Hi, we need a new robot vacuum, one that also mops and finds its way round with a lidar. It's for homes with hard floors, rugs and pets, sold online in the middle price band. Cost matters, but it can't feel cheap. Plan for 300,000 a year. It goes out by parcel and returns hurt us, so it has to survive a 1 m drop in its carton. Owners must also be able to clear wound-up hair without tools.

The body should stay under 390 mm across and 110 mm high, so it gets round chairs and under beds; anything soft may reach past that. Keep it under 3.6 kg empty. It should drive at 0.25 m/s or more, get over an 18 mm door sill, never fall down stairs, and notice when it touches something, even a sofa edge that only catches its top. It needs room for 450 ml of dust and 200 ml of water, and an hour of cleaning at full power. Rate it at 55 W on a 14.4 V battery. The laser has to be class 1.

It must use the dock we already have. That gives 20 V at 1 A through two sprung contacts, 84 mm apart, which touch the robot from below, 15.5 mm above the floor and 48 mm behind its front edge. The dock also sends out an infrared signal to steer by. The maker is a plastics moulder with a hand assembly line. Their moulds open straight, with side slides where needed, but no lifters or collapsing cores. The line works with screwdrivers and straight pushes, so please no fiddly threading of parts past each other.

**Design reasoning**

**What the brief asks of the machine**

The robot weighs 3.2 kg, or 31 N. The hardest load on the drive is the 18 mm sill, and the hardest on the shell is the carton drop. Hair and water decide how the underside comes apart. At 55 W for an hour the battery needs 55 Wh with some reserve.

**Round, with the axle through the middle**

A square body sweeps the full width of its nose. At the 390 mm limit, though, its corners swing at 276 mm from the centre while its sides lie at 195 mm, so it can drive into a gap where it can't turn. I choose a round body of 350 mm with both wheels on the centre line, 230 mm apart. It turns inside its own outline. A side brush reaches the edges that a round nose misses. There is only one, at the front right, so the robot has to follow walls on that side.

**Where the lidar looks out**

A scanner in the nose, below the deck, would fit the height easily but sees only forward. The 110 mm limit leaves room for a turret. The deck panel's top is at 77.5 mm, the beam at 84 mm and the cap's top at 96.8 mm. Three posts, 4.4 mm wide at about 39 mm radius, each hide some 6 degrees.

The head turns at 330 rpm on a 6805 bearing, driven by a round belt at 6.2 to 1. The load of 3 mN m becomes 0.5 mN m at the motor. Between two scans the robot moves 53 mm.

**Dirt straight up into the bin**

A bin that draws out of the rear wall would push the blower forward and need a long duct past it, which is one more place to clog. Instead the bin sits just behind and above the roller and lifts out under the lid. Its front underside slopes at 40 degrees, parallel to the roller chamber's roof, so the inlet is only a short throat of 64 x 14 mm. Air leaves through a pleated filter in the rear wall, then a duct and the blower. The 400 g battery lies about 88 mm ahead of the axle and balances the blower and tank behind it.

**Getting over the sill**

With fixed wheels, a robot resting on its caster and its skids, which lie at 4.6 mm, would hang its tyres about 11 mm in the air on a broad 18 mm sill, and about 20 mm once the caster has come down beyond a narrow one. So each wheel sits on a 57 mm arm that drops 32 degrees, or 57 x sin 32 = 30 mm. The bumper's hem is at 20.2 mm. From there the belly, the caster's cone and the skids form ramps.

Each wheel has a 370-size motor and three 4 to 1 gear stages, 64 to 1 in all. At 5100 rpm that gives 80 rpm, and with 70 mm tyres 0.29 m/s. The current limit allows 11 mN m at the motor: 11 x 64 x 0.73 = 0.51 N m, or about 29 N for both tyres. That is nearly the robot's weight, so grip gives out before torque. The suspension spring presses each tyre down with about 8 N when the arm is up, but only about 2.6 N at full drop. That is the weak end of the travel.

**Roller and side brush against hair**

The roller is 38 mm across, with four V-shaped TPU fins moulded onto an ABS tube. Bristles would hold hair at their roots. Its gear motor gives 28 mN m, doubled by the gears to 56, or about 50 after losses. That just equals the rated 0.05 N m, which is 2.6 N at the fins; short peaks reach 0.1 N m. As no margin is left, the losses have to be measured. A sealed ball bearing and a blind socket keep dirt out of the gears. The frame floats, so the roller can rise about 5 mm on carpet. The guard unclips and the roller tilts out.

The side brush motor gives 1.5 mN m through 40.7 to 1, about 45 mN m after losses, against 40 rated. That is 0.55 N at the bristle tips.

**Feeling a touch**

The bumper covers the front half, slides 4 mm and trips a light barrier after 1.5 mm. A hit on one flank swings it about a peg on the other side: the near flag moves 141 x tan 1.1 = 2.7 mm and the far one only 0.2 mm, so the controller knows the side. The turret cap rocks 1 degree on its front lugs and trips a third barrier. Six downward sensors watch for stairs. The front pair sits about 20 mm ahead of the caster's contact point while the caster trails, but only about 8 mm just after reversing.

**Water under the rear**

A flat tank slides into rails from behind and floats 0.5 mm in them, so its own weight presses the cloth on the floor. A small pump feeds eight holes through channels of equal length, so that one side isn't wetter than the other.

**Materials and moulds**

At 300,000 a year nearly every rigid plastic part is injection moulded. Chassis, bumper and wheel modules are PC-ABS for the drop. Shell, lid and roller housing are ABS. Bin and tank are PC. Walls are about 2 mm with 0.6 to 1 degree of draft. With no lifters available, the hooks of the roller guard and of the bin's catch are formed by steel that passes through a window in the part, and their flanks lean 3.5 degrees. Gears alternate acetal and PA6 where possible. The two middle gears of the side brush are the same PA6 part and run on each other, which saves a mould but risks wear. That stays open: unless the pair passes a life test, the gear next to the brush shaft must become acetal and the shaft PA6.

Motors, blower, pump, battery pack, range module, bearings and sensors are bought. The pack is eight 18650 cells, 14.4 V x 5.2 Ah = 75 Wh.

**Building and repairing it**

Sensors, duct, blower and main board go into the open chassis. The lidar follows from above, and wheel modules, brush drive and roller module from below, each plugged in while the board is exposed. Leads run round the rim, with slack at the arms and the floating frame. Then come the upper shell, turret cap, battery, bumper and bottom cover. Guard, caster, side brush, bin, lid, keypad, top panel and tank go on last. Changing the battery means removing the side brush, eight screws and the bottom cover.

**Check against the brief**

The controller's rules under 55 W and stairs belong to the design, and it can't be released without them.

- Width and height: met, 350 and 96.8 mm, under the limits of 390 and 110. Only the side brush reaches further: its soft arms about 17 mm past the body and its bristles about 48 mm.
- Mass: met, 3.2 kg of the 3.6 allowed.
- Speed: met, 0.29 m/s against 0.25.
- Dust: met by volume, about 510 ml beside the filter. The inlet has a raised collar, but above roughly 300 ml dirt would fall back over it when the fan stops. So a soft flap, 0.5 mm thick, then closes the collar and keeps the 450 ml in. Its cost in suction has to be measured.
- Water: met, about 240 ml for the 200 asked.
- An hour at full power: met on paper, 75 Wh / 55 W = 82 minutes.
- 55 W at 14.4 V: met by the controller. At their ratings blower 40 W, roller 14 W and side brush 4 W would already make 58 W, so it measures the pack's current and trims the blower to hold the total at 55 W. With roller and side brush at their ratings that leaves the blower 55 - 14 - 4 = 37 W, less what wheels, lidar and board take.
- Suction: the blower is sold as 6 kPa, but a 52 mm wheel at 20,000 rpm has a tip speed of 54 m/s, and 1.2 x 54² is only 3.5 kPa. From this wheel 6 kPa takes at least 26,000 rpm, so the supplier must correct the specification. Measure a sample before printing a figure.
- 18 mm sill: to be tested, because of the low tyre force at full drop. With the tank on, a narrow sill could also catch on the tank's front, which stands 8.5 mm below the belly, and push the tank out behind, because its catches let go at 18 N and the tyres pull with up to 29 N. So six ribs of the bottom cover slope down at 33 degrees just ahead of the tank, to the height of its underside, and take that push. With half the robot's weight on the cloth and a friction of 0.5, the sill then drags on the tank with about 8 N. On these ribs the robot is lifted about 12 mm at the axle, where each tyre presses with only about 6 N, so those 8 N take a grip of 8 / 12 = 0.67. A damp floor may not give that, so the suspension springs must press harder there, and the tyres' pull must be tested with the tank on. The ribs stay when the tank is off, 2 mm above the floor and so 2.6 mm lower than the skids. They can then hold the robot back on a sill and drag on rugs, so both must be tested without the tank too.
- Stairs, and touches on bumper and turret: to be tested. The rear half of the body feels no touch, and the buyer has still to say whether that will do. So the robot reverses only over floor that it has just crossed, except out of the dock, where it creeps. The 8 mm that the front sensors have just after reversing pass in 28 ms at full speed, so it then creeps until its caster trails again.
- Hair without tools: met for roller and caster, which unclip, and for the side brush, which pulls off. Its soft hub snaps over a button on the shaft that is 0.3 mm larger all round than the hole; this hold has to be tested. Still missed for the drive wheels, which are held by screws. They can't slide off inside their tubs, and the bottom cover holds their modules in. So each arm has a disc that closes the open side of its wheel and keeps hair on the tread, where fingers reach it. But the wheel needs a gap of 0.7 mm round the disc, and hair that creeps through can't be reached without tools; this has to be tried with long hair. To meet the brief, the wheel needs a snap-on hub instead of its screw, and about 19 mm of room to slide inward and drop out. The ends of the roller module, the tub and the bottom cover stand in that room, so they must be redrawn.
- Dock: met. Plates lie 84 mm apart at 15.5 mm height, 48 mm behind the nose, and infrared receivers sit behind a window in the bumper. The board's charger turns the dock's 20 V into 16.8 V at 1 A for the pack.
- Class 1 laser: met by the bought module, which is specified as class 1.
- Carton drop: to be tested with the packaging, which isn't in the model yet.
- Moulds: met, with straight draws and side slides.
- Assembly: met for the most part, with straight pushes and screws. The lidar's belt and the two suspension springs have to be stretched on, and some joints are glued, welded or soldered. That goes beyond the line's screwdrivers and pushes, so the maker must say whether it can add such stations.
- Middle price: not costed; parts, moulds and labour at 300,000 a year must be priced before release.

design.py (build123d, millimetres) builds the pieces and their assembly, and ends with product, the parts list, where each made piece names the folder of its shop programs. Its other words: bodies: what moves as one, the first standing still; joins: how the copies of a body hold; joints: a tree, each at 0 in the pose drawn; after: joints that move first; holds_by: the pair that keeps a setting, or hand, or load; stops: copies that meet at the end of a range; couples: gears, screws, belts and cables; followers: pushed along until they touch; rolls: how it runs on the floor; springs: their two ends; cables: drawn only; order: each copy with the way it comes from, and how far; show: about six seconds of the product at work; comes_out: pulls right out; along: threaded on before the wire is fixed; bends: pressed aside as the other moves; limbs: a latch, tab or flap that bends as part of its piece; yearly: how many are made in a year; spec: the ratings, loads, sizes and flows of such a product; turn: leaves its place by turning; drives: what moves each axis. Part 1 of 5:

FILE: design.py
"""Robot vacuum and mop with a spinning lidar. It drives toward -y; +x is its left."""

import math
from functools import cache

from build123d import *


# Moulding
DRAFT, TALL_DRAFT, SHUT = 1, 0.6, 3.5  # the last where steel shuts on steel
WALL, THIN = 2, 1.6
ROUND, ROOT = WALL / 2, WALL / 4  # radii of inside corners, and at the roots of ribs
PLAY = 0.2  # running play of moulded faces
BOSS, PILOT, CLEAR, HEAD_ROOM = 6, 2.3, 3.2, 6.4  # for ST2.9 screws
SMALL_BOSS, SMALL_PILOT, SMALL_CLEAR, SMALL_HEAD_ROOM = 5, 1.7, 2.5, 4.8  # for ST2.2 screws
LAND = 2.9  # the straight part of a seat; the rest is a tapered lead-in
PIN_D, STOUT_PIN = 2, 3  # pins of gears and of rollers
PIN_SEAT, PIN_REST, PIN_BORE = PIN_D - 0.02, PIN_D + 0.05, PIN_D + PLAY  # pressed end, other end, running gear

# Body
HEIGHT, TOP, DECK = 96.8, 77.5, 75
LIP_R, WALL_R, RIM_R, PANEL_R = 175, 173, 167, 161
HEM, LIP_Z, FLARE_Z, SHOULDER_Z = 20.2, 22.5, 33, 67
CEILING = DECK - WALL
GAP = 8  # between the bumper's ends and the rear wall
SEAM_GAP, SEAM_JOG, JOG_FROM, JOG_TO = 0.8, 11, 114, 127
TURRET_Y, OPENING_D = -53, 96
CAP_D, CAP_TOP_D, CAP_FOOT_D, SLIT = 81, 77, 83, (79.5, 88.3)
POST_ANGLES, POST_WIDTH = (90, 210, 330), 4.4
WINDOW, WINDOW_Z, BEZEL, WINDOW_FLANGE = (52, 17.5), 51.5, 2.2, 1.3
KEYPAD, KEYPAD_Y, KEY_X = (45, 16), -126, 11.5
VENT_D, VENT_PITCH, VENT_ROWS, VENT_COLUMNS, VENT_Z = 2.6, 4.5, 6, 33, 39
CLIPS = [(60, -126), (110, -97), (102, -62)]  # of the top panel, on each side
CLIP_CATCH, CLIP_WIDTH, CLIP_BARB = 66.5, 6, 0.6
SUNK_SEAT, SUNK_HEAD = DECK - 3, 1.9  # of the screws that lie flush in the deck
FINGER_REBATE = (40, 4, 1.2)  # under the lid's rear edge

# Turret cap: a push of 6 N rocks it on its two front lugs and trips a sensor; places are from the lidar's axis
CAP_PIVOT, CAP_SPRUNG, CAP_ROCK = (26, -48), [(-45, 29), (52, -6)], 1
CAP_SEAT, CAP_UNDER, CAP_HELD, CAP_LUG_R, CAP_POST = 71, 71.3, 72.8, 5.2, 4.4  # heights of the pivots, the lugs' undersides and the screws' washers
CAP_SPRING_D, CAP_SPRING_WIRE, CAP_SPRING_COILS, CAP_SPRING_FREE, CAP_SPRING_LENGTH = 6, 0.4, 4, 8.5, 6
CAP_BEAM, CAP_TRIP = 39, 0.7  # the light beam behind the axis, and the flag's way down to it
CAP_GATE_X = -63  # a flat on the flange keeps the gate's vestige 1 clear of the deck

# Bumper
BUMP, BUMP_SWING = 4, 1.1  # it slides back, and swings each way about a peg at the nose
BUMPER_BOSS_R, BUMPER_BOSS_ANGLES, BUMPER_BOSS_TOP = 168.8, (-86, -68, -38, -12, 12, 38, 68, 86), 31.2
FLANGE_R, STEP_Z = 158.5, 72.8  # its top flange slides on a step of the shell
STEP_R = FLANGE_R - BUMP - 0.3
STRIP_R, STRIP_TOP, STRIP_SEAT, STRIP_CUP = (165.5, 172.4), 22.3, 22.8, 23.9
STRIP_GATE_Y = -171.9  # a flat at the nose keeps the gate's vestige clear of the bumper
LAP_R, LAP_Z = 169.6, 20.9  # the strip's inner lap slides over the bottom cover's rim
PIVOT_Y, PIVOT_D = -166.5, 4
PEG_WEB = (20, 28, 37)  # angles from the nose at which the web round each slot meets the strip
PEG_AT, PEG_D, PEG_SLOT = (75, -140), 3, 4.6  # hold the bumper against its spring; a hit on one flank swings it about the other side's peg
BEAM_AT, BUMP_TRIP = (66, -142), 1.5  # light beam of a bump sensor, and the travel that breaks it
FORK_SCREW, FORK_PEG, FORK_EAR = (0, 11.5), (4.7, 5.5), (4, 6)  # from the beam
LEAF_T, LEAF_R, LEAF_Y, LEAF_Z, LEAF_WIDTH = 0.3, 1.2, -162.6, 31.5, 6
LEAF_ROOT, LEAF_WING, LEAF_TIP, LEAF_ANGLES, LEAF_PRELOAD = 16, 27, 4, (4, -30), 8
NOSE_SCREWS, NOSE_SEAT, NOSE_FOOT = (10, -149), 41, (14, -144)

# Chassis and bottom cover
CHASSIS_R, UNDER, FLOOR, CHASSIS_TOP = 165.5, 22.5, 24.5, STEP_Z - WALL
TOWERS, TOWER_TOP = [(79, -128), (126, -85), (144, 53), (100, 114)], 63
COVER_SCREWS, COVER_SEAT = [(63, -120), (30, -55.5), (131, 80), (82, 133)], 25.5
COVER_DATUM, COVER_CLOCK = COVER_SCREWS[1], (-COVER_SCREWS[3][0], COVER_SCREWS[3][1])
COVER_POCKET, COVER_HOLE, COVER_SLOT = (9.6, 10.8), 3.6, 0.8  # locating and free pockets; ISO 273 coarse holes, and what the far ones are longer
BELLY, BELLY_T, BELLY_R, BOWL_R, STEP_Y, REAR_UNDER = 10.5, 2.1, 132, 165, 41.5, 20.7
BOWL_KNEE, SKID_X, SKID_Y, SKID_Z = (158, 16), (25, 62), (-63, -41), 4.6
SKID_HEEL, GATE_SKID = 3, 2.8  # the middle skid is wider: the melt enters through its heel
RIDE_X, RIDE_Y, RIDE_HEEL = (30, 62, 94), (26.6, 40.9), 1.5  # ribs that lead a sill under the tank
CLIFFS, CLIFF_BODY, CLIFF_FACE = [(152.5, 16), (157, 80), (157, 98)], (20, 8), 18.5  # radius, angle from the nose
PLATE_AT, PLATE_SIZE, PLATE_Z, PLATE_T, PLATE_TAB, PLATE_HEIGHT = (42, -127), 14, 15.5, 0.5, 5, 7  # charging plates
BAY, BAY_ROOF = (-67.3, 75.5, -107, -68), 50.8
PACK = (134, 37.8, 37.8)  # 4S2P of 18650 cells
PACK_SOCKET, PACK_SOCKET_AT, PACK_PITCH = (5.4, 13.8, 20), (72, -76), 4.2  # in the bay's roof
BOARD_Z, BOARD_T, BOARD_HOLE = 57.5, 1.6, 8
BOARD_SIDE, BOARD_FRONT, BOARD_REAR, BOARD_CORNER, BOARD_WING = 68, -145, -84, 20, (116, -121)
BOARD_SCREWS = [(-48, -104), (48, -104), (-28, -119), (28, -119), (97, -104)]
SOCKETS = {  # on the board's edges: x, y, and the way that the mouth faces
    "battery": (69, BOARD_REAR, 90), "left wheel": (87, BOARD_REAR, 90), "left side": (105.5, BOARD_REAR, 90), "roller": (52, BOARD_REAR, 90),
    "bin": (24, BOARD_REAR, 90), "lidar": (-24, BOARD_REAR, 90), "right wheel": (-56, BOARD_REAR, 90), "fan": (-BOARD_SIDE, -102, 180), "right side": (-BOARD_SIDE, -116.5, 180),
    "brush": (-62.5, -130.5, 225), "right plate": (-54.5, -138.5, 225), "right front": (-34, BOARD_FRONT, 270), "dock": (0, BOARD_FRONT, 270),
        "left front": (34, BOARD_FRONT, 270), "left plate": (54, -139, 315)}
MODULE_AT, MODULE_SOCKET, ANTENNA, ANTENNA_X, REED_X, SENSOR_Z = (24.5, -102.5), (14.1, -7.6, 3), (40, 7, 0.3), 68, 38, 68
SPEAKER_AT, SPEAKER_SEAT, SOUND_HOLE, SOUND_PITCH = (115, 96), 27.5, 5, 7.5
TANK_CONTACT = (113, 55.5)
RIB, FLOOR_RIB_HEIGHT, DECK_RIB_HEIGHT = 1.3, 8, 3
FLOOR_RIBS = [((97, 62), (153.5, 62)), ((97, 78), (131, 80)), ((131, 80), (143.2, 83.5)), ((100, 114), (82, 133)), ((100, 114), (110.5, 125.5)),
    ((97, 84), (100, 114)), ((122, 44), (122, 79.5)), ((0, -46.4), (84, -46.4)), ((18, -46.4), (18, -66.5)), ((66, -46.4), (66, -66.5))]
DECK_RIBS = [((0, -112), (107, -112)), ((48, -147), (48, -66)), ((0, 100), (126, 100)), ((100, 100), (100, 114)), ((12, 100), (12, 158))]
RIM_WAY, GATE_Y, COMB_Y = 152, -73.5, 0  # the harness runs outside the wheel hoods, then ahead of their springs

# Wheel modules: the arm's origin is on the motor's face, x toward the axle, z outboard
WHEEL_D, WHEEL_WIDTH, TRACK, LUGS, LUG_HEIGHT, HUB_D = 70, 22, 230, 18, 2.5, 58
AXLE_Z = WHEEL_D / 2
ARM_X, ARM, DROP_ANGLE = 127.5, 57, 32
SMALL_TEETH, WHEEL_TEETH, FINE, COARSE, SHIFT = 12, 48, 0.6, 0.7, 0.3
FIRST_AT = FINE * (SMALL_TEETH + WHEEL_TEETH) / 2
SECOND_AT = 2 * FIRST_AT
LEVELS = [(2.5, 5.5), (6, 10), (10.5, 15.5)]
FIRST_PIN, SECOND_PIN, SECOND_BOSS = (0, 12), (1.3, 16), 4  # foot and length; both stand in blind holes
CASE_HALF, CASE_LOW, CASE_HIGH, CASE_STEP = 20, 10.8, 16, 28
GATE_RING = 3.3  # the gates of idler and brush gears turn on this radius, outside their thrust faces
THRUST_D, THRUST = 3.6, 0.5  # the compound gears run against low bosses of the cover, so that their gates turn free
CASE_SCREWS = [(11, 17), (11, -17), (44.7, 17), (44.7, -17)]
HAIR_DISC = 53.2, -1.2, -2.8  # diameter and faces of the disc in the wheel's open side
SLEEVE_D, JOURNAL_D, SLEEVE_LENGTH, STUB_D = 30, 28.2, 24.7, 6
LEVER, LEVER_ANGLE, PADDLE, PADDLE_T, PADDLE_X = 29, 106, 27, 3, 114
AXLE_BAR, AXLE_D, AXLE_END, FLAT_END, FLAT_AT, KNURL_Z, AXLE_TAPPED, AXLE_DRILLED = 6, 5.96, -20, -13.3, 2.2, 9, 7, 10
BUSH, BUSHES_AT = (6, 10, 6), (-4, -13)
HOOD_OUTLINE = [(100.5, -75.5), (142.6, -75.5), (142.6, -41), (148, -37), (148, 23.5), (129.5, 23.5), (129.5, 39), (100.5, 39)]
HOOD_T, HOOD_LUGS = 1.8, [(135, -78.5, 90), (121.5, 42, 270), (142, 26.5, 270)]  # x, y, and the way to the wall
TUB_LUGS, TUB_LUG_Z = [(115.5, -80.6, 90), (106, 44.2, 270), (134.7, 35.5, 180)], (25, 28)  # screwed to the chassis from below
HOOD_ROOF = AXLE_Z + CASE_HALF
SPRING_POST, SPRING_D, SPRING_WIRE, SPRING_COILS, SPRING_FREE = (141, 18, 62.5), 6.5, 0.9, 50, 57
LIFT_SWITCH = (112, -49.5)  # at full drop the paddle holds its lever midway between switching and its stop
ENCODER_D, ENCODER_T, ENCODER_Z, ENCODER_PADS, MAGNET_Z = 24, 1, -30.8, 8.6, -34.4

# Bought motors: can diameter, can length, shaft length, boss diameter, boss height
MOTOR_370, MOTOR_500 = (24.4, 30.8, 10, 6.4, 1.5), (32, 19.5, 7, 6, 1.2)
MOTOR_SCREW, MOTOR_SHAFT, MOTOR_TAB = 8.5, 2, 8
GEAR_MOTOR, GEAR_MOTOR_SHAFT, GEAR_MOTOR_FLAT = (24.4, 48, 9, 7, 1.5), 4, 1.5

# Roller module
ROLLER_Y, ROLLER_D, ROLLER_LENGTH, FINS, FIN_TWIST = -8, 38, 165, 4, 50
FIN_START = -(360 / FINS + FIN_TWIST) / 2
ROLLER_Z = ROLLER_D / 2
TUBE_D, TUBE_WALL, SLEEVE_WALL, PLUG_FLANGE_D, DRIVE_HEX = 20, 1.5, 1.5, 26, 7
FLOAT_AT, FLOAT_X, FLOAT_DROP, FLOAT_ANGLE, TRUNNION_D = (-59, 17.8), 52, 1, 5.5, 4
CHAMBER, FRAME_END, FRAME_FOOT, FLANGE_FRONT, FLANGE_REAR = 22, 84, 5.5, -38, 28.6
SLOPE, BELLOWS_HEIGHT = 40, 6  # the rear roof of the chamber, the well's ramp and the bin's chin are parallel
RAMP = CHAMBER + WALL + BELLOWS_HEIGHT  # from the roller's axis
BELLOWS_PRESS, BELLOWS_WALL, BELLOWS_FLARE = 0.3, 1.15, 5
THROAT, THROAT_AT = (64, 14), -3
END_CAP, END_CAP_X = (7, 14), -84
DRIVE_TEETH, DRIVE_LEAN, DRIVE_FACE, DRIVE_DEPTH = (30, 32, 15), 31.5, (5.2, 9.2), 9.5  # socket gear, idler, pinion
DRIVE_BEARING, DRIVE_LIP, DRIVE_BUSH, DRIVE_SOCKET = (12, 18, 4), 0.8, (6, 9, 4), 5.7  # the socket gear runs in a sealed 6701 and a bronze bush
SOCKET_GEAR_END = DRIVE_DEPTH + DRIVE_BUSH[2] - 0.6  # leaves room for the gate's vestige
IDLER_AT = COARSE * (DRIVE_TEETH[0] + DRIVE_TEETH[1]) / 2
PINION_AT = IDLER_AT + COARSE * (DRIVE_TEETH[1] + DRIVE_TEETH[2]) / 2
IDLER_PIN, IDLER_BOSS = (0.8, 12), DRIVE_FACE[0] - 0.1
DRIVE_SCREWS, DRIVE_EARS = [(11, 11), (11, -11), (PINION_AT + 11.6, 0)], (-35, 19)
GUARD, GUARD_Z, MOUTH = (96, -39, 24), (3.5, 5.5), (83, -23, 7)
LATCH_X, LATCH_WIDTH, LATCH_Y, WIRE_X, WIRE_D = 40, 12, (-34, 18), 27.5, 1
GUARD_BAYS, GUARD_GROOVE, GUARD_PAD, GUARD_PADS = 6, (0.8, 0.6), (8, 4, 0.8), [(27, 21), (73, 21)]  # grooves in its front bar, and gliding pads on its rear one
WIRE_HALF, WIRE_LEG, WIRE_R, WIRE_Z = (MOUTH[2] - MOUTH[1]) / 2 + 2.5, 3.8, 1.2, 2.3

# Bin and air path
BIN, BIN_TOP, BIN_WALL, BIN_COLLAR, BIN_GATE = (95, -5, 83), 72.5, 2, 56, (0, 55)
BIN_NOTCH, BIN_LATCH, BIN_LATCH_T, BIN_LATCH_Z, BIN_LATCH_ANGLE = (-42, 42, 3.2), (8, -40), 2.8, 68, 5  # the latch from root to tip
BIN_BARB, BIN_BARB_X, THUMB = 2.3, (-23, -13), (-42, -25, -13)
BIN_GASKET, BIN_RIM = (3, 2), BIN_TOP - 1.4  # width and free thickness of the foam under the top
BIN_HINGE, BIN_KNUCKLE_R, BIN_PIN, BIN_PIN_SEAT, BIN_OPEN = (78, BIN[2] + 3.3), 3, 16, PIN_D - 0.01, 110  # the pins hold by their knurl
BIN_CATCH_X, BIN_CATCH_WIDTH, BIN_CATCH_Z, BIN_CATCH_ANGLE, BIN_LEDGE = 24, 10, 61, 6, 0.9  # holds the top shut
BIN_GRIP, BIN_GRIP_Y, BIN_GRIP_DEPTH = (70, 18), 44, 11  # well behind the inlet
BIN_FLAP, BIN_FLAP_ANGLE = (66, 12.6, 0.5), 50  # width, length and thickness; it closes the collar when the fan stops
BIN_MAGNET, BIN_MAGNET_Y = (6, 3), -1.5  # its axis lies along the reed switch
FILTER, FILTER_Z, FILTER_FLANGE = (120, 32, 10), 48, 3
GASKET_T, GASKET_GAP = 3, 2  # foam, free and fitted
SILENCER, GRILLE_AT, GRILLE = (50, 44, 6), 2.9, (132, 43, 1.8)
FAN_AT, FAN_D, FAN_Z, FAN_HEIGHT, FAN_INLET = (-30, 130), 66, 44, 20, 32
FAN_EARS, FAN_EAR_R, DUCT_TOP, PLENUM_Y = (-30, 145, 205), 38, 42, 96
SILENCER_AT, SILENCER_TURN = (44, 157), -16
DUCT_SCREWS, DUCT_SEAT = [(-72, 100), (22, 128), (48, 102)], FLOOR + 9

# Side brush
BRUSH_AT, BRUSH_ANGLE, BRUSH_ARMS = (-110, -102), 100, 3
BRUSH_HUB_D, BRUSH_HUB_Z, BRUSH_ARM, BRUSH_REACH, BRUSH_ARM_Z, BRUSH_SLOPE = 24, (13, 17), 42, 73, 6, 16.5
BRUSH_SECTION = [(-2.6, -1.7), (2.6, -1.7), (2.1, 1.7), (-2.1, 1.7)]  # of an arm
TUFT_D, TUFT_DEPTH, BRUSH_HEX = 2, 6, 5
BRUSH_HOLE, BRUSH_BUTTON, BRUSH_LIP = 3.3, 3.9, 1  # the soft hub's lip snaps over a button on the shaft
BRUSH_MODULE, BRUSH_TEETH, BRUSH_TRAIN = 0.5, (40, 44), (-38, 9, 102)  # directions from shaft to shaft
BRUSH_LEVEL, BRUSH_RISE, BRUSH_FACE, BRUSH_CASE_TOP = 26.5, 4.3, 2.8, 38.2
BRUSH_PIN, BRUSH_PIN_FEET = 14, (FLOOR + 0.8, FLOOR)
BRUSH_SCREWS, BRUSH_COVER_SCREWS = [(4.5, 19.5), (21, -24.5)], [(35.5, -16), (-15.5, 4.5)]  # from the brush's axis

# Caster
CASTER_Y, CASTER_D, CASTER_WIDTH, CASTER_END_D, TRAIL = -133, 26, 21, 20, 6
CASTER_SEAT = STOUT_PIN - 0.08
FORK_D, FORK_LOW, FORK_TOP, SOCKET_D, SOCKET_TOP = 44.6, 7, 36, 46.6, 33
FORK_KNEE, FORK_TOE_D = 16.5, 32  # its cone starts inside the belly and ends round the roller, so that a threshold slides down it
STEM_D, STEM_FOOT, STEM_HEAD, STEM_NECK, STEM_SEAT = 4, CASTER_D + 1.6, (6.8, 1.2), 3.2, 43
STEM_CATCH, STEM_BARB, STEM_FINGER = 51, 0.35, (1.45, 3.6)  # two fingers of the chassis snap into its groove; a pull of 20 N frees the caster
STEM_GROOVE, STEM_TOP = (STEM_CATCH - 1, STEM_CATCH + 0.7), STEM_CATCH + 2.6

# Lidar
HEAD_D, HEAD_TOP, BEAM_Z, EYE_X, HEAD_ANGLE = 64.4, 91.2, 84, 14.5, -5
LIDAR_Z, LIDAR_T, LIDAR_EARS, LIDAR_EAR_R = 63, 1.8, (215, 270, 325), 46
BEARING, BEARING_Z = (25, 37, 7), 65.6  # 6805
BELT_Z, BELT_D, PULLEY_D, TABLE_D, BELT_SPAN, TABLE_TOP = 68.5, 1.5, 10, 62, 50, 75.2
HEAD_POSTS, RANGE_SCREWS, VANES, VANE_R = [(-24, 7), (24, 7), (0, 25)], [(-12, 12), (12, 12)], 15, 25
VANE_WIDTH, INDEX_WIDTH = 5.2, 2.6  # the one narrow vane marks the zero of the scan

# Lid hinges
HINGE_X, HINGE_Y, HINGE_Z, HINGE_WIDTH, HINGE_NECK, HINGE_PIN, LID_ANGLE = 83, -68.5, 72.5, 10, 4.5, 4.6, 95
HINGE_PLAY = (0.3, 1.2)  # on each side: the left hinge locates the lid, and the right one floats
LID_STOP, LID_STOP_AT, LID_STOP_SCREWS = (27, 9.5), (HINGE_X, HINGE_Y + 9.75), [(9.8, 0.7), (-9.8, 0.7)]

# Water tank
TANK_R, TANK_X, TANK_Y, TANK_FOOT, TANK_RIM, TANK_TOP, DRY_Y = 150, 130, 42, 2, 18.5, 20.2, 60
TANK_WALL, TANK_FLOOR, CLOTH_T, CLOTH_NOTCH = 1.8, TANK_FOOT + 2, 2, 30
MANIFOLD, MANIFOLD_PEG, CHANNEL, CHANNEL_Y, CHANNEL_PITCH = (244, 11.6, 2.3), (118, 54), (1.4, 1.1), 52, 3.5  # three rows of channels halve the flow three times
DRIPS, DRIP_PITCH, DRIP_D = 8, 32, 1.2
TAPE, HOOK_T, LOOP_T, TAPE_FRONT, TAPE_REAR = (70, 10), 0.5, 0.3, (88, 56), (134, 28)  # hook and loop; the rear strips by radius and angle
TANK_LIP, TANK_LIP_Y, TANK_LIP_Z, WING_ROOT, WING_RAMP = 50, 168, 13.5, 63.5, 50  # a pull of 18 N on the lip cams the wings' barbs out of the rails
RAIL_X, RAIL_Y, TANK_FLOAT, TANK_BARB = 134.2, (50, 70), 0.5, 0.9
PLUG_AT, PLUG_D, PLUG_TAB, BREATHER_AT, PUMP = (92, 84), 12, 8, (-70, 100), (30, 12, 12)

ADD, CUT, KEEP = Mode.ADD, Mode.SUBTRACT, Mode.INTERSECT
AXIS, SIDES = [(0, 0)], (1, -1)
INSIDE, OUTSIDE = -1, 1


# ---------------------------------------------------------------- outlines and features


def sin(angle):
    return math.sin(math.radians(angle))


def cos(angle):
    return math.cos(math.radians(angle))


def tan(angle):
    return math.tan(math.radians(angle))


def polar(radius, angle, about=(0, 0)):
    return about[0] + radius * cos(angle), about[1] + radius * sin(angle)


def both(*places):
    """Each place on the left and on the right."""
    return [(side * x, y) for x, y in places for side in (1, -1)]


def rect(x0, x1, y0, y1, corner=0):
    with BuildSketch() as outline:
        with Locations(((x0 + x1) / 2, (y0 + y1) / 2)):
            RectangleRounded(abs(x1 - x0), abs(y1 - y0), corner) if corner else Rectangle(abs(x1 - x0), abs(y1 - y0))
    return outline.sketch


def centred(width, height, at=(0, 0), corner=0):
    return rect(at[0] - width / 2, at[0] + width / 2, at[1] - height / 2, at[1] + height / 2, corner)


def disc(diameter, at=(0, 0)):
    with BuildSketch() as outline:
        with Locations(at):
            Circle(diameter / 2)
    return outline.sketch


def oval(length, width, at=(0, 0), angle=0):
    with BuildSketch() as outline:
        with Locations(at):
            SlotOverall(length, width, rotation=angle)
    return outline.sketch


def hexagon(across_flats):
    with BuildSketch() as outline:
        RegularPolygon(across_flats / 2, 6, major_radius=False)
    return outline.sketch


def flatted(diameter, flat):
    with BuildSketch() as outline:
        Circle(diameter / 2)
        add(rect(flat, diameter, -diameter, diameter), mode=CUT)
    return outline.sketch


def poly(points, corner=0):
    """A closed outline. A point with four numbers is reached by an arc through the first two."""
    edges = [Edge.make_three_point_arc(a[-2:], b[:2], b[2:]) if len(b) == 4 else Edge.make_line(a[-2:], b) for a, b in zip(points, [*points[1:], points[0]])]
    with BuildSketch() as outline:
        add(Face(Wire(edges)))
        if corner:
            fillet(outline.vertices(), corner)
    return outline.sketch


def wrapped(circles):
    """The outline of a band round circles (x, y, r), listed anticlockwise."""
    ways = [math.degrees(math.atan2(b[1] - a[1], b[0] - a[0]) - math.acos((a[2] - b[2]) / math.dist(a[:2], b[:2]))) for a, b in zip(circles, [*circles[1:], circles[0]])]
    points = []
    for (x, y, r), come, go in zip(circles, [ways[-1], *ways], ways):
        points += [polar(r, come, (x, y)), (*polar(r, come + (go - come) % 360 / 2, (x, y)), *polar(r, go, (x, y)))]
    return poly(points)


def grown(outline, amount):
    with BuildSketch() as larger:
        add(outline)
        offset(amount=amount, kind=Kind.INTERSECTION)
    return larger.sketch


@cache
def toothed(module, teeth, shift=0):
    """Involute teeth of 20 degrees with backlash; one tooth points along x."""
    pitch = module * teeth / 2
    base, tip, root = pitch * cos(20), pitch + module * (0.95 + shift), pitch - module * (1.25 - shift)
    involute = lambda r: math.tan(math.acos(base / r)) - math.acos(base / r)
    half = lambda r: math.degrees((math.pi / 2 + 2 * shift * tan(20) - 0.1) / teeth + involute(pitch) - involute(max(r, base)))
    start = max(base, root)
    middle, points = (start + tip) / 2, []
    for k in range(teeth):
        at = lambda r, side: polar(r, 360 * k / teeth + side * half(r))
        flanks = [at(start, -1), (*at(middle, -1), *at(tip, -1)), at(tip, 1), (*at(middle, 1), *at(start, 1))]
        points += [at(root, -1), *flanks, at(root, 1)] if root < base else flanks
    return poly(points)


def meshed(turn, teeth, other_teeth, direction):
    """The angle of a gear that lies in that direction from a gear standing at turn."""
    return direction + 180 + 180 / other_teeth - (turn - direction) * teeth / other_teeth


def pad(outlines, start, end, draft=0, mode=ADD, on=Plane.XY):
    """Extrudes outlines from one height to another; with draft they narrow on the way."""
    solids = [Solid.extrude(face, (0, 0, end - start)) for outline in (outlines if isinstance(outlines, list) else [outlines]) for face in outline.faces()]
    if draft:
        solids = [solid.draft(solid.faces().sort_by(Axis.Z)[1:-1], Plane.XY if end > start else -Plane.XY, draft) for solid in solids]
    add([on.offset(start).location * solid for solid in solids], mode=mode)


def rods(places, diameter, start, end, draft=0, mode=ADD, on=Plane.XY):
    """Round bosses, pins or holes; with draft they narrow from start to end."""
    length, way = abs(end - start), on.z_dir * math.copysign(1, end - start)
    planes = [Plane(on.from_local_coords((x, y, start)), z_dir=way) for x, y in places]
    add([Solid.make_cone(diameter / 2, diameter / 2 - length * tan(draft), length, p) if draft else Solid.make_cylinder(diameter / 2, length, p) for p in planes], mode=mode)


def turned(profile, places=AXIS, mode=ADD):
    """Revolves a profile of (radius, height) about upright axes."""
    solid = Solid.revolve(Plane.XZ * poly(profile).face(), 360, Axis.Z)
    add([Pos(x, y) * solid for x, y in places], mode=mode)


def corners(part, way, level=None):
    """The sharp INSIDE or OUTSIDE edges of a part; with a level, those that lie at that height."""
    sides = {}
    for face in part.faces():
        for edge in face.edges():
            if level is None or all(abs((edge @ u).Z - level) < 1e-3 for u in (0, 0.5, 1)):
                sides.setdefault(edge, []).append((face.normal_at(edge @ 0.5), edge % 0.5))
    return ShapeList(edge for edge, ((first, along), *other) in sides.items() if other and way * first.cross(other[0][0]).dot(along) > sin(10))


def above(edges, level):
    return ShapeList(edge for edge in edges if (edge @ 0.5).Z > level + 0.01)


def below(edges, level):
    return ShapeList(edge for edge in edges if (edge @ 0.5).Z < level - 0.01)


def pilot_holes(places, mouth, floor, diameter=PILOT):
    """Holes with a lead-in, for thread-forming screws."""
    lead = mouth + math.copysign(0.4, floor - mouth)
    turned([(0, mouth), (diameter / 2 + 0.3, mouth), (diameter / 2, lead), (diameter / 2 - abs(floor - lead) * tan(TALL_DRAFT), floor), (0, floor)], places, CUT)


def rooted(places, diameter, foot, top, draft, radius):
    """Bosses with a round root."""
    r, toe, way = diameter / 2, diameter / 2 + radius * tan(45 - draft / 2), math.copysign(1, top - foot)
    at = lambda angle: polar(radius, way * angle, (toe, foot + way * radius))
    turned([(0, foot), (toe, foot), (*at(225), *at(180 + draft)), (r - abs(top - foot) * tan(draft), top), (0, top)], places)


def hollow(outline, mouth, floor, draft, radius=ROUND):
    """Cuts a pocket with a round corner at its floor."""
    with BuildPart() as room:
        pad(outline, mouth, floor, draft)
        fillet(corners(room.part, OUTSIDE, floor), radius)
    add(room.part, mode=CUT)


def footed(outlines, foot, top, draft, radius=ROOT):
    """Pads with a round root."""
    solids = []
    for outline in outlines:
        with BuildPart(mode=Mode.PRIVATE) as block:
            pad(outline, foot, top, draft)
            pad(centred(400, 400), foot, 2 * foot - top)
            fillet(corners(block.part, INSIDE, foot), radius)
            pad(centred(400, 400), foot, 2 * foot - top, mode=CUT)
        solids.append(block.part)
    add(solids)


def ribs(lines, start, end):
    """Ribs between pairs of places, on the left and on the right."""
    outlines = []
    for (x0, y0), (x1, y1) in lines:
        for side in SIDES:
            place = Pos(side * x0, y0) * Rot(Z=math.degrees(math.atan2(y1 - y0, side * (x1 - x0))))
            if x0 or side > 0:
                length = math.hypot(x1 - x0, y1 - y0)
                outlines.append(place * rect(0 if x0 else -length, length, -RIB / 2, RIB / 2))
    footed(outlines, start, end, TALL_DRAFT)


def sloped(out, along=0):
    """(y, z) on a plane parallel to the ramp, out from the roller's axis and along the ramp downward."""
    return ROLLER_Y + out * sin(SLOPE) + along * cos(SLOPE), ROLLER_Z + out * cos(SLOPE) - along * sin(SLOPE)


def under_ramp(out, mode=CUT):
    pad(poly([sloped(out, -70), sloped(out - 70, 0), sloped(out, 70)]), -120, 120, mode=mode, on=Plane.YZ)


def throat(out, extra=0):
    """The suction opening, seen from above, in the wall that lies so far from the roller."""
    width, length = THROAT
    return centred(width + 2 * extra, length * cos(SLOPE) + 2 * extra, (0, sloped(out, THROAT_AT)[0]), 3 + extra)


CLIFF_PLACES = [Location((side * r * sin(a), -r * cos(a), 0), side * a) for r, a in CLIFFS for side in (1, -1)]
BUMPER_BOSSES = [polar(BUMPER_BOSS_R, a - 90) for a in BUMPER_BOSS_ANGLES]
SOUND_HOLES = [SPEAKER_AT, *[polar(SOUND_PITCH, 60 * k, SPEAKER_AT) for k in range(6)]]
LIDAR_SCREWS = [polar(LIDAR_EAR_R, a) for a in LIDAR_EARS]
FAN_SCREWS = [polar(FAN_EAR_R, a) for a in FAN_EARS]
BRUSH_SECOND = polar(BRUSH_MODULE * (SMALL_TEETH + BRUSH_TEETH[1]) / 2, BRUSH_TRAIN[0])
BRUSH_FIRST = polar(BRUSH_MODULE * (SMALL_TEETH + BRUSH_TEETH[0]) / 2, BRUSH_TRAIN[1], BRUSH_SECOND)
BRUSH_MOTOR = polar(BRUSH_MODULE * (SMALL_TEETH + BRUSH_TEETH[0]) / 2, BRUSH_TRAIN[2], BRUSH_FIRST)
BRUSH_PINS = list(zip((BRUSH_FIRST, BRUSH_SECOND), BRUSH_PIN_FEET))
HOOD_SCREWS, TUB_SCREWS = [lug[:2] for lug in HOOD_LUGS], [lug[:2] for lug in TUB_LUGS]


def moved(places, by):
    return [(x + by[0], y + by[1]) for x, y in places]


def lugs(places, radius, side=1, reach=5):
    """Round-ended tongues from a wall out to screws."""
    return [oval(2 * radius + reach, 2 * radius, polar(reach / 2, turn, (side * x, y)), turn) for x, y, way in places for turn in [90 + side * (way - 90)]]


def at_beams(place):
    return moved(both(BEAM_AT), place)


STOP_SCREWS = [screw for stop in both(LID_STOP_AT) for screw in moved(LID_STOP_SCREWS, stop)]
CAP_PIVOTS, CAP_SPRING_FOOT = both(CAP_PIVOT), CAP_UNDER - CAP_SPRING_LENGTH
CAP_SEATS = [(at, CAP_SEAT) for at in CAP_PIVOTS] + [(at, CAP_UNDER - (at[1] - CAP_PIVOT[1]) * tan(CAP_ROCK)) for at in CAP_SPRUNG]
CAP_SENSOR_SCREW, CAP_SENSOR_PEG = [(x, CAP_BEAM - y) for x, y in (FORK_SCREW, FORK_PEG)]


# ---------------------------------------------------------------- skin

RIM = [(WALL_R - 0.5, SHOULDER_Z), (WALL_R - 1.1, 72, WALL_R - 2.9, 76.3), (WALL_R - 3.7, 77.2, RIM_R + 1.3, TOP), (RIM_R + 0.2, TOP)]
BUMPER_INSIDE = [(RIM_R + 1.8, STEP_Z), (WALL_R - 3, 70, WALL_R - 2.6, SHOULDER_Z), (WALL_R - 2.1, FLARE_Z), (WALL_R - 1.9, 29), (WALL_R - 0.3, LIP_Z), (WALL_R - 0.2, HEM)]
SHELL_INSIDE = [(RIM_R + 1.6, CEILING), (WALL_R - 3.1, 70, WALL_R - 2.6, SHOULDER_Z), (WALL_R - 1.9, HEM)]
BUMPER_END = [(-0.2, HEM - 1), (0, LIP_Z), (-0.7, TOP + 1), (200, TOP + 1), (200, HEM - 1)]
SHELL_END = [(GAP + 0.6, HEM), (GAP, CHASSIS_TOP), (GAP + 0.2, TOP + 1)]


def window_recess(mode=CUT, reach=LIP_R):
    """The bevelled opening in the nose."""
    sections = [(-WALL_R + 6, -0.1), (-WALL_R + 3.4, 0), (-WALL_R - 0.2, BEZEL), (-reach, BEZEL + 0.5)]
    add(Solid.make_loft([(Plane.XZ.offset(-y) * oval(WINDOW[0] + more, WINDOW[1] + 2 * more, (0, WINDOW_Z))).wire() for y, more in sections], ruled=True), mode=mode)


def make_bumper():
    with BuildPart() as bumper:
        lip = [(LIP_R - 0.9, HEM), (LIP_R - 0.2, 21.2, LIP_R, LIP_Z), (WALL_R + 0.6, 27.5, WALL_R, FLARE_Z)]
        flange = [(RIM_R, DECK - 0.3), (FLANGE_R, DECK - 0.3), (FLANGE_R, STEP_Z + 0.4)]
        turned(lip + RIM + flange + BUMPER_INSIDE)
        fillet(corners(bumper.part, INSIDE, STEP_Z), ROUND)
        fillet(corners(bumper.part, INSIDE, flange[0][1]), ROOT)
        pad(poly(BUMPER_END), -200, 200, mode=CUT, on=Plane.YZ)
        window_recess()
        rods(BUMPER_BOSSES, SMALL_BOSS + 0.2, BUMPER_BOSS_TOP, STRIP_CUP, DRAFT)
        reach = lambda a: CHASSIS_R - 0.08 if abs(a) < 45 else BUMPER_BOSS_R  # the four front ribs land on the chassis and take the blow
        pad([Rot(Z=a) * rect(-1.4, 1.4, -WALL_R + 0.1, -reach(a)) for a in BUMPER_BOSS_ANGLES], BUMPER_BOSS_TOP, STRIP_CUP, TALL_DRAFT)
        pilot_holes(BUMPER_BOSSES, STRIP_CUP, BUMPER_BOSS_TOP - 1.2, SMALL_PILOT)
        wall = -math.sqrt((WALL_R - 0.9) ** 2 - BEAM_AT[0] ** 2)
        pad([rect(x - 1.2, x + 1.2, wall, y - BUMP_TRIP) for x, y in both(BEAM_AT)], BUMPER_BOSS_TOP, FLOOR + 0.8, DRAFT)  # flags that break the sensors' beams
    return bumper.part


def make_bumper_strip():
    with BuildPart() as strip:
        with BuildSketch(Plane.XY.offset(HEM)):
            Circle(STRIP_R[1])
            Circle(STRIP_R[0], mode=CUT)
            web = [*[polar(STRIP_R[0] + 1.5, angle - 90) for angle in PEG_WEB], (PEG_AT[0] - 6, PEG_AT[1] + 7)]
            add([poly(sided(web, side)) for side in SIDES] + [centred(8, 7, (0, PIVOT_Y), 2)])
            add([rect(-200, 200, 0, 200), rect(-200, 200, -200, STRIP_GATE_Y)], mode=CUT)
            add([centred(PEG_SLOT, PEG_D + BUMP + 1, (x, y - (BUMP + 1) / 2), 1) for x, y in both(PEG_AT)], mode=CUT)
        extrude(amount=STRIP_TOP - HEM)
        rods(AXIS, 2 * LAP_R, HEM, LAP_Z, mode=CUT)
        rods([(0, PIVOT_Y)], PIVOT_D, STRIP_TOP, FLOOR)
        rods([(0, PIVOT_Y)], PIVOT_D - 2.4, LAP_Z, FLOOR - 1.2, DRAFT, CUT)
        rods(BUMPER_BOSSES, BOSS + 0.2, STRIP_TOP, STRIP_CUP)  # cups keep the screws' heads above the lap
        rods(BUMPER_BOSSES, SMALL_CLEAR, HEM, STRIP_CUP, mode=CUT)
        rods(BUMPER_BOSSES, SMALL_HEAD_ROOM - 0.4, HEM, STRIP_SEAT, mode=CUT)
    return strip.part


def behind_bumper(depth):
    """Profile of what lies so far behind the bumper's inner face."""
    return [(0, FLARE_Z), (WALL_R - 2.1 - depth, FLARE_Z), (WALL_R - 2.6 - depth, SHOULDER_Z), (0, SHOULDER_Z)]


def make_window():
    with BuildPart() as window:
        pad(oval(WINDOW[0] + 5, WINDOW[1] + 5, (0, WINDOW_Z)), WALL_R - 8, WALL_R, on=Plane.XZ)
        turned(behind_bumper(0), mode=KEEP)
        with BuildPart():  # the lens stands in the bumper's opening
            pad(oval(WINDOW[0] - 0.3, WINDOW[1] - 0.3, (0, WINDOW_Z)), WALL_R - 8, WALL_R, on=Plane.XZ)
            turned(behind_bumper(-0.7), mode=KEEP)
        turned(behind_bumper(WINDOW_FLANGE), mode=CUT)
    return window.part


def vent_places():
    return [((column - (VENT_COLUMNS - 1 - row % 2) / 2) * VENT_PITCH, VENT_Z + row * VENT_PITCH * sin(60)) for row in range(VENT_ROWS) for column in range(VENT_COLUMNS - row % 2)]


def deck_opening(outlines):
    """Through the deck and what hangs from it; it is narrowest at the deck's underside."""
    for end in (DECK, CAP_SPRING_FOOT):
        pad(outlines, CEILING, end, -DRAFT, CUT)


def stop_seats(more=0):
    return [centred(*[size + 0.4 + 2 * more for size in LID_STOP], at, 1.2 + more) for at in both(LID_STOP_AT)]


def deck_pockets(mode=CUT):
    """Seats of the turret cap's lugs and of the lid's stops, and the cradles of its hinges."""
    for at, seat in CAP_SEATS:
        pad(Pos(0, TURRET_Y) * cap_lugs([at], 0.6)[0], DECK, seat, SHUT, mode)
    pad(stop_seats(PLAY), DECK, SUNK_SEAT, SHUT, mode)
    seat = HINGE_PIN / 2 + PLAY / 2
    cradle = poly([(HINGE_Y - seat, DECK), (HINGE_Y - seat, HINGE_Z), (HINGE_Y, HINGE_Z - seat, HINGE_Y + seat, HINGE_Z), (HINGE_Y + seat, DECK)])
    for (x, y), play in zip(both((HINGE_X, HINGE_Y)), HINGE_PLAY):
        with BuildPart() as pocket:
            pad(centred(HINGE_WIDTH + 8 + 2 * play, 10, (x, y)), DECK, HINGE_Z - 3, DRAFT)
            pad(cradle, x - 12, x + 12, mode=KEEP, on=Plane.YZ)
        add(pocket.part, mode=mode)


def hatch(more=0):
    """The opening through which the lidar is lifted out."""
    return wrapped([(0, 0, CAP_FOOT_D / 2 + 1.1 + more), (-BELT_SPAN, 0, 14 + more), *[(*at, 5 + more) for at in LIDAR_SCREWS]])


def cap_lugs(places, more=0):
    return lugs([(x, y, math.degrees(math.atan2(-y, -x))) for x, y in places], CAP_LUG_R + more, reach=10)


def cap_seats():
    """Posts of the turret cap. The sprung ones stand in wells, on whose rims the lugs land."""
    turret, floor = Pos(0, TURRET_Y), CAP_SPRING_FOOT
    pivots, sprung = moved(CAP_PIVOTS, (0, TURRET_Y)), moved(CAP_SPRUNG, (0, TURRET_Y))
    for at, seat in CAP_SEATS:
        pad(turret * cap_lugs([at], 2.2)[0], CEILING, seat - 1.9, DRAFT)
    rods(pivots, SMALL_BOSS, CAP_SEAT - 1, floor - 0.5, DRAFT)
    rods(sprung, CAP_SPRING_D + 4.8, CAP_SEAT - 1, floor - 1.8, DRAFT)
    deck_pockets()
    rods(sprung, CAP_SPRING_D + 1.4, CAP_SEAT, floor, DRAFT, CUT)
    for places, foot, top in ((pivots, CAP_SEAT, CAP_HELD + PLAY), (sprung, floor, CAP_HELD)):
        rods(places, CAP_POST + 0.1, foot, top, TALL_DRAFT)
        pilot_holes(places, top, top - 7.1, SMALL_PILOT)


def sunk_holes(places):
    rods(places, SMALL_CLEAR, SUNK_SEAT, DECK, mode=CUT)
    rods(places, SMALL_HEAD_ROOM, DECK - SUNK_HEAD, DECK, mode=CUT)


def make_upper_shell():
    with BuildPart() as shell:
        turned([(WALL_R + 0.2, HEM), *RIM, (RIM_R, DECK), (0, DECK), (0, CEILING), *SHELL_INSIDE])
        fillet(corners(shell.part, INSIDE, CEILING), ROUND)
        fillet(corners(shell.part, INSIDE, DECK), ROOT)
        pad(poly([*SHELL_END, (-200, TOP + 1), (-200, HEM)]), -200, 200, mode=CUT, on=Plane.YZ)
        with BuildPart() as front:  # the front deck steps down under the bumper's flange
            rods([(0, BUMP)], 2 * CHASSIS_R - 1, CHASSIS_TOP, STEP_Z)
            turned([(0, STEP_Z), (STEP_R + 0.1, STEP_Z), (STEP_R, DECK), (0, DECK)])
            fillet(corners(front.part, INSIDE), ROOT)
            hollow(disc(2 * (STEP_R - 1.9)), CHASSIS_TOP, CEILING, 5)
            with BuildPart():  # where it meets the rear deck
                turned([(STEP_R - 0.7, STEP_Z), (CHASSIS_R - 0.5, STEP_Z), (CHASSIS_R - 0.5, CEILING + 0.5), (STEP_R - 0.7, CEILING + 0.5)], [(0, BUMP)])
                pad(rect(-200, 200, -200, GAP), CHASSIS_TOP, TOP, mode=CUT)
            pad(rect(-200, 200, GAP + 2, 200), CHASSIS_TOP, TOP, mode=CUT)
        ribs(DECK_RIBS, CEILING, CEILING - DECK_RIB_HEIGHT)
        rods(both(*TOWERS), BOSS + 0.4, CEILING, TOWER_TOP, DRAFT)
        pilot_holes(both(*TOWERS), TOWER_TOP, CEILING)
        # sunk seats of the lid's stops and hinges, and of the turret cap
        hinges = list(zip(both((HINGE_X, HINGE_Y)), HINGE_PLAY))
        pad(stop_seats(1.8), CEILING, SUNK_SEAT - 1.9)
        rods(STOP_SCREWS, SMALL_BOSS, SUNK_SEAT - 1.9, SUNK_SEAT - 7, DRAFT)
        pad([centred(HINGE_WIDTH + 11.4 + 2 * play, 9, at) for at, play in hinges], CEILING, HINGE_Z - HINGE_PIN / 2 - WALL, DRAFT)
        cap_seats()
        pilot_holes(STOP_SCREWS, SUNK_SEAT, SUNK_SEAT - 6, SMALL_PILOT)
        deck_opening([Pos(0, TURRET_Y) * hatch(), *[rect(x - HINGE_WIDTH / 2 - play, x + HINGE_WIDTH / 2 + play, y - 7.3, y + 33) for (x, y), play in hinges]])
        pad(rect(-BIN[0] - 1, BIN[0] + 1, BIN[1] - 1, BIN[2] + 2, 3), CEILING, DECK, mode=CUT)
        pad([centred(BIN_PIN + 3, 11, at, 1.5) for at in both(BIN_HINGE)], CEILING, DECK, mode=CUT)
        pad(rect(*THUMB, BIN[1] + 4, 3), CEILING, DECK, mode=CUT)  # for the thumb on the bin's latch
        pad(oval(KEYPAD[0] + 6.4, KEYPAD[1] + 6.4, (0, KEYPAD_Y)), DECK - 1, DECK, mode=CUT)
        pad(oval(KEYPAD[0] - 2, KEYPAD[1] - 2, (0, KEYPAD_Y)), CEILING, DECK, mode=CUT)
        # catches of the top panel's clips
        pad([rect(x + math.copysign(0.1, x), x + math.copysign(1.7, x), y - 4, y + 4) for x, y in both(*CLIPS)], CEILING, CLIP_CATCH, TALL_DRAFT)
        pad([rect(x + math.copysign(0.1, x), x - math.copysign(2.4, x), y - 3.5, y + 3.5) for x, y in both(*CLIPS)], CEILING, DECK, mode=CUT)
        rods(vent_places(), VENT_D, -145, -WALL_R - 1, mode=CUT, on=Plane.XZ)
    return shell.part


def top_disc(way):
    """The glossy disc on one side of the seam: way 1 is the rear, -1 the front."""
    y = TURRET_Y + way * SEAM_GAP / 2
    left = [(JOG_FROM - way * 0.15, y), (JOG_TO - way * 0.15, y + SEAM_JOG), (200, y + SEAM_JOG), (200, way * 200)]
    with BuildPart() as panel:
        turned([(0, DECK), (PANEL_R, DECK), (PANEL_R - 0.1, TOP - 0.5), (PANEL_R - 0.6, TOP), (0, TOP)])
        turned([(0, DECK), (OPENING_D / 2 - 0.9, DECK), (OPENING_D / 2 - 0.8, TOP - 0.9), (OPENING_D / 2, TOP), (0, TOP)], [(0, TURRET_Y)], CUT)
        pad(poly(left + [(-x, y) for x, y in reversed(left)]), DECK, TOP, mode=KEEP)
    return panel.part


def make_top_panel():
    with BuildPart() as panel:
        add(top_disc(-1))
        seam = TURRET_Y - SEAM_GAP / 2
        pad(poly([(seam - 0.5, TOP), (seam, TOP - 0.5), (seam, TOP)]), -JOG_FROM, JOG_FROM, mode=CUT, on=Plane.YZ)
        pad(oval(KEYPAD[0] + 0.9, KEYPAD[1] + 0.9, (0, KEYPAD_Y)), TOP, DECK, 6, CUT)
        for x, y in both(*CLIPS):
            tip = CLIP_BARB + 0.1  # the barb's back is a ramp, so that the panel can be prised off
            hook = [(0, DECK), (0, CLIP_CATCH + 0.07), (tip, CLIP_CATCH - 0.7 * CLIP_BARB), (tip, CLIP_CATCH - 0.8), (-0.2, CLIP_CATCH - 2.5), (-1, CLIP_CATCH - 2.5), (-1.2, DECK)]
            with BuildPart():
                pad(poly([(x + math.copysign(1, x) * u, z) for u, z in hook]), -y - CLIP_WIDTH, -y + CLIP_WIDTH, on=Plane.XZ)
                pad(centred(6, CLIP_WIDTH, (x, y)), DECK, CLIP_CATCH - 3, DRAFT, KEEP)
    return panel.part


def make_lid():
    with BuildPart() as lid:
        add(top_disc(1))
        pad([centred(HINGE_WIDTH + 0.2, 10.2, at) for at in both((HINGE_X, HINGE_Y + 26))], DECK, DECK + 0.5, mode=CUT)  # locate the hinges
        width, depth, height = FINGER_REBATE
        pad(centred(width, 2 * depth, (0, PANEL_R), 2), DECK, DECK + height, mode=CUT)
    return lid.part


def make_lid_hinge():  # a gooseneck; x lies along the robot's y
    inner, top, face = TURRET_Y + SEAM_GAP / 2 - HINGE_Y, DECK - HINGE_Z, HINGE_Z - SUNK_SEAT
    outer, back = inner + HINGE_NECK, face + HINGE_NECK
    spoke = lambda along, under: polar(under, -LID_ANGLE - 90, polar(along, -LID_ANGLE))  # it lies level under the stop when the lid is open
    with BuildPart() as hinge:
        with BuildSketch(mode=Mode.PRIVATE) as neck:
            foot = [(31, top - THIN), (31, top + 0.5), (21, top + 0.5), (21, top), (inner, top), (inner, 0)]
            arm = [spoke(0, face), spoke(-1.8, 1.4), spoke(2, back), spoke(math.sqrt(outer**2 - back**2), back)]
            add(poly([*foot, (*polar(inner, -45), *spoke(math.sqrt(inner**2 - face**2), face)), *arm, (*polar(outer, -45), *polar(outer, -6))]))
            Circle(top - 0.05)
        for way in SIDES:
            pad(neck.sketch, 0, way * HINGE_WIDTH / 2, TALL_DRAFT)
            rods(AXIS, HINGE_PIN, 0, way * (HINGE_WIDTH / 2 + 4), TALL_DRAFT)
            rods(AXIS, 2, way * (HINGE_WIDTH / 2 + 4), way * 0.8, DRAFT, CUT)
    return hinge.part


def make_lid_stop():
    with BuildPart() as stop:
        pad(centred(*LID_STOP, corner=1), SUNK_SEAT, DECK)
        sunk_holes(LID_STOP_SCREWS)
    return stop.part


def make_keypad():
    keys = both((KEY_X, 0))
    with BuildPart() as keypad:
        pad(oval(KEYPAD[0] + 6, KEYPAD[1] + 6), DECK - 1, DECK)
        pad(oval(*KEYPAD), DECK, TOP - 0.3, 3)
        pad(oval(KEYPAD[0] - 2.4, KEYPAD[1] - 2.4), DECK - 1, TOP - 1.5, 3, CUT)
        rods(keys, 4.6, TOP - 1.5, BOARD_Z + BOARD_T + 5.2, 2)  # stems down to the switches
        turned([(0, TOP - 0.6), (3, TOP - 0.52, 5.5, TOP - 0.3), (0, TOP - 0.3)], keys, CUT)
    return keypad.part


CAP_INSIDE = [(0, HEIGHT - 1.8), (CAP_TOP_D / 2 - 1.3, HEIGHT - 1.8), (CAP_D / 2 - 2.6, SLIT[1]), (CAP_FOOT_D / 2 - 3, SLIT[0]), (CAP_FOOT_D / 2 - 2.2, CEILING)]

def make_turret_cap():
    with BuildPart() as cap:
        posts = CAP_PIVOTS + CAP_SPRUNG
        pad([hatch(-0.3), *cap_lugs(posts)], CEILING, DECK - PLAY)  # the flange lies in the deck, clear of panel and lid
        pad(rect(CAP_GATE_X - 5, CAP_GATE_X, -10, 10), CEILING, DECK, mode=CUT)
        rods(AXIS, CAP_FOOT_D - 2, CEILING, DECK, mode=CUT)
        rods(posts, 2 * CAP_LUG_R, CEILING, CAP_UNDER)
        pad([centred(2 * CAP_LUG_R - 1, 1, at) for at in CAP_PIVOTS], CAP_UNDER, CAP_SEAT)  # it rocks on these beads
        rods(posts, 2 * CAP_LUG_R - 2.8, CAP_HELD, DECK, mode=CUT)
        rods(posts, CAP_POST + 2 * PLAY, CAP_SEAT, CAP_HELD, mode=CUT)
        crown = [(CAP_D / 2, SLIT[1]), (CAP_D / 2 - 0.4, 92.5, CAP_TOP_D / 2 + 0.6, HEIGHT - 0.6), (CAP_TOP_D / 2 + 0.1, HEIGHT - 0.15, CAP_TOP_D / 2 - 0.5, HEIGHT), (0, HEIGHT)]
        turned([(CAP_FOOT_D / 2 + 0.1, CEILING), (CAP_FOOT_D / 2, SLIT[0] - 1), (CAP_FOOT_D / 2 - 0.5, SLIT[0]), *crown, *CAP_INSIDE])
        fillet(corners(cap.part, INSIDE, CAP_INSIDE[0][1]), ROUND)
        fillet(corners(cap.part, INSIDE, DECK - PLAY), ROOT)
        with BuildPart(mode=CUT):  # the slit, less three posts with rounded roots
            turned([(30, SLIT[0] + 0.25), (45, SLIT[0] - 0.25), (45, SLIT[1] + 0.25), (30, SLIT[1] - 0.25)])
            for angle in POST_ANGLES:
                w, low, high = POST_WIDTH / 2, SLIT[0] - 0.4, SLIT[1] + 0.4
                side = [(w + 2.6, low), (w + 0.76, low + 0.76, w, low + 2.6), (w, high - 2.6), (w + 0.76, high - 0.76, w + 2.6, high)]
                other = [(-w - 2.6, high), (-w - 0.76, high - 0.76, -w, high - 2.6), (-w, low + 2.6), (-w - 0.76, low + 0.76, -w - 2.6, low)]
                pad(poly(side + other), 25, 50, mode=CUT, on=Plane.YZ.rotated((0, 0, angle)))
        with BuildPart():  # a rib behind the rear post runs on down as the sensor's flag
            pad(centred(2.4, 4.2, (0, CAP_BEAM)), HEIGHT - 1, LIDAR_Z - FORK_EAR[1] / 2 + CAP_TRIP, TALL_DRAFT)
            turned([(CAP_BEAM + 1, CEILING + 1), (45, CEILING + 1), (45, HEIGHT), (CAP_BEAM - 1.2, HEIGHT)], mode=CUT)
    return cap.part


# ---------------------------------------------------------------- chassis and underside


def sided(points, side):
    return [(side * x, y) for x, y in points][::side]


def bumper_arches(mode=CUT):
    """The bumper's flank bosses swing in under these."""
    pad([Rot(Z=side * angle) * rect(-5 * side, 8 * side, -WALL_R, 4.2 + BUMP * cos(angle) - CHASSIS_R) for angle in BUMPER_BOSS_ANGLES[-2:] for side in SIDES],
        UNDER, BUMPER_BOSS_TOP + 1, SHUT, mode)


def tub_pockets(mode=CUT):
    pad([lug for side in SIDES for lug in lugs(TUB_LUGS, 4.65, side)], UNDER, TUB_LUG_Z[1], SHUT, mode)


def brush_bay(mode=CUT):
    """The side brush's drive goes in here from below; the rim arches over it."""
    outward = math.degrees(math.atan2(BRUSH_AT[1] - BUMP, BRUSH_AT[0]))
    room = [brush_case_outline(-1.7), oval(MOTOR_500[0] + 3.6, MOTOR_500[0] + 3.4, BRUSH_MOTOR), Rot(Z=outward) * rect(3, 25, -18.8, 20.5)]
    pad([Pos(*BRUSH_AT) * outline for outline in room], UNDER, BRUSH_CASE_TOP + WALL + 2.6, SHUT, mode)


def module_bays():
    """Openings through which the wheel modules and the side brush's drive go in from below, and the seats of their screws."""
    (seat, roof), inboard, ears, ear_top = (TUB_LUG_Z[1], TUB_LUG_Z[1] + WALL), HOOD_OUTLINE[0][0], moved(BRUSH_SCREWS, BRUSH_AT), BRUSH_CASE_TOP
    for side in SIDES:
        footed(lugs(TUB_LUGS, 6.3, side), FLOOR, roof, DRAFT)
    rooted(both(*TUB_SCREWS), BOSS + 0.2, roof, seat + 8.6, DRAFT, ROOT)
    at = Pos(*BRUSH_AT)
    footed([at * ear for ear in brush_ears(2.3)], FLOOR, ear_top + WALL, TALL_DRAFT)
    rooted(ears, BOSS + 0.2, ear_top + WALL, ear_top + 9.6, DRAFT, ROOT)
    tub_pockets()
    for side in SIDES:
        ends = [rect(side * 85, side * inboard, -ARM - 12.6, -44), rect(side * (inboard - 2.5), side * inboard, -ARM - 15, -44), centred(4, STUB_D + 1.4, (side * HOOD_OUTLINE[1][0], -ARM))]
        pad([Rot(Y=90 - 90 * side) * hood_plan(0.5), *lugs(HOOD_LUGS, 4.2, side), *ends], UNDER, FLOOR + FLOOR_RIB_HEIGHT + 1, -TALL_DRAFT, CUT)
    pad([at * ear for ear in brush_ears(0.5)], UNDER, ear_top, TALL_DRAFT, CUT)
    pad([at * lobe for lobe in brush_lid(0.6)[1:]], UNDER, FLOOR + ROUND, mode=CUT)
    brush_bay()
    pilot_holes(both(*TUB_SCREWS), seat, seat + 7.2)
    pilot_holes(ears, ear_top, ear_top + 8.2)


def stem_catch():
    """The inside of the fingers that hold the caster's stem, from the top down. Their barbs have a ramp each way."""
    bore, barb = STEM_D / 2 + 0.05, STEM_D / 2 - STEM_BARB
    return [(bore, STEM_CATCH + 1.2), (bore, STEM_CATCH + 0.7), (barb, STEM_CATCH + 0.3), (barb, STEM_CATCH), (bore - 0.07, STEM_CATCH - 0.7), (bore, STEM_SEAT)]


def finger_flanks(mode=KEEP):
    pad(centred(12, STEM_FINGER[1], (0, CASTER_Y)), STEM_SEAT, STEM_TOP, SHUT, mode)


def toward_datum(place, length, width):
    """A slot that points at the bottom cover's locating boss."""
    return oval(length, width, place, math.degrees(math.atan2(place[1] - COVER_DATUM[1], place[0] - COVER_DATUM[0])))
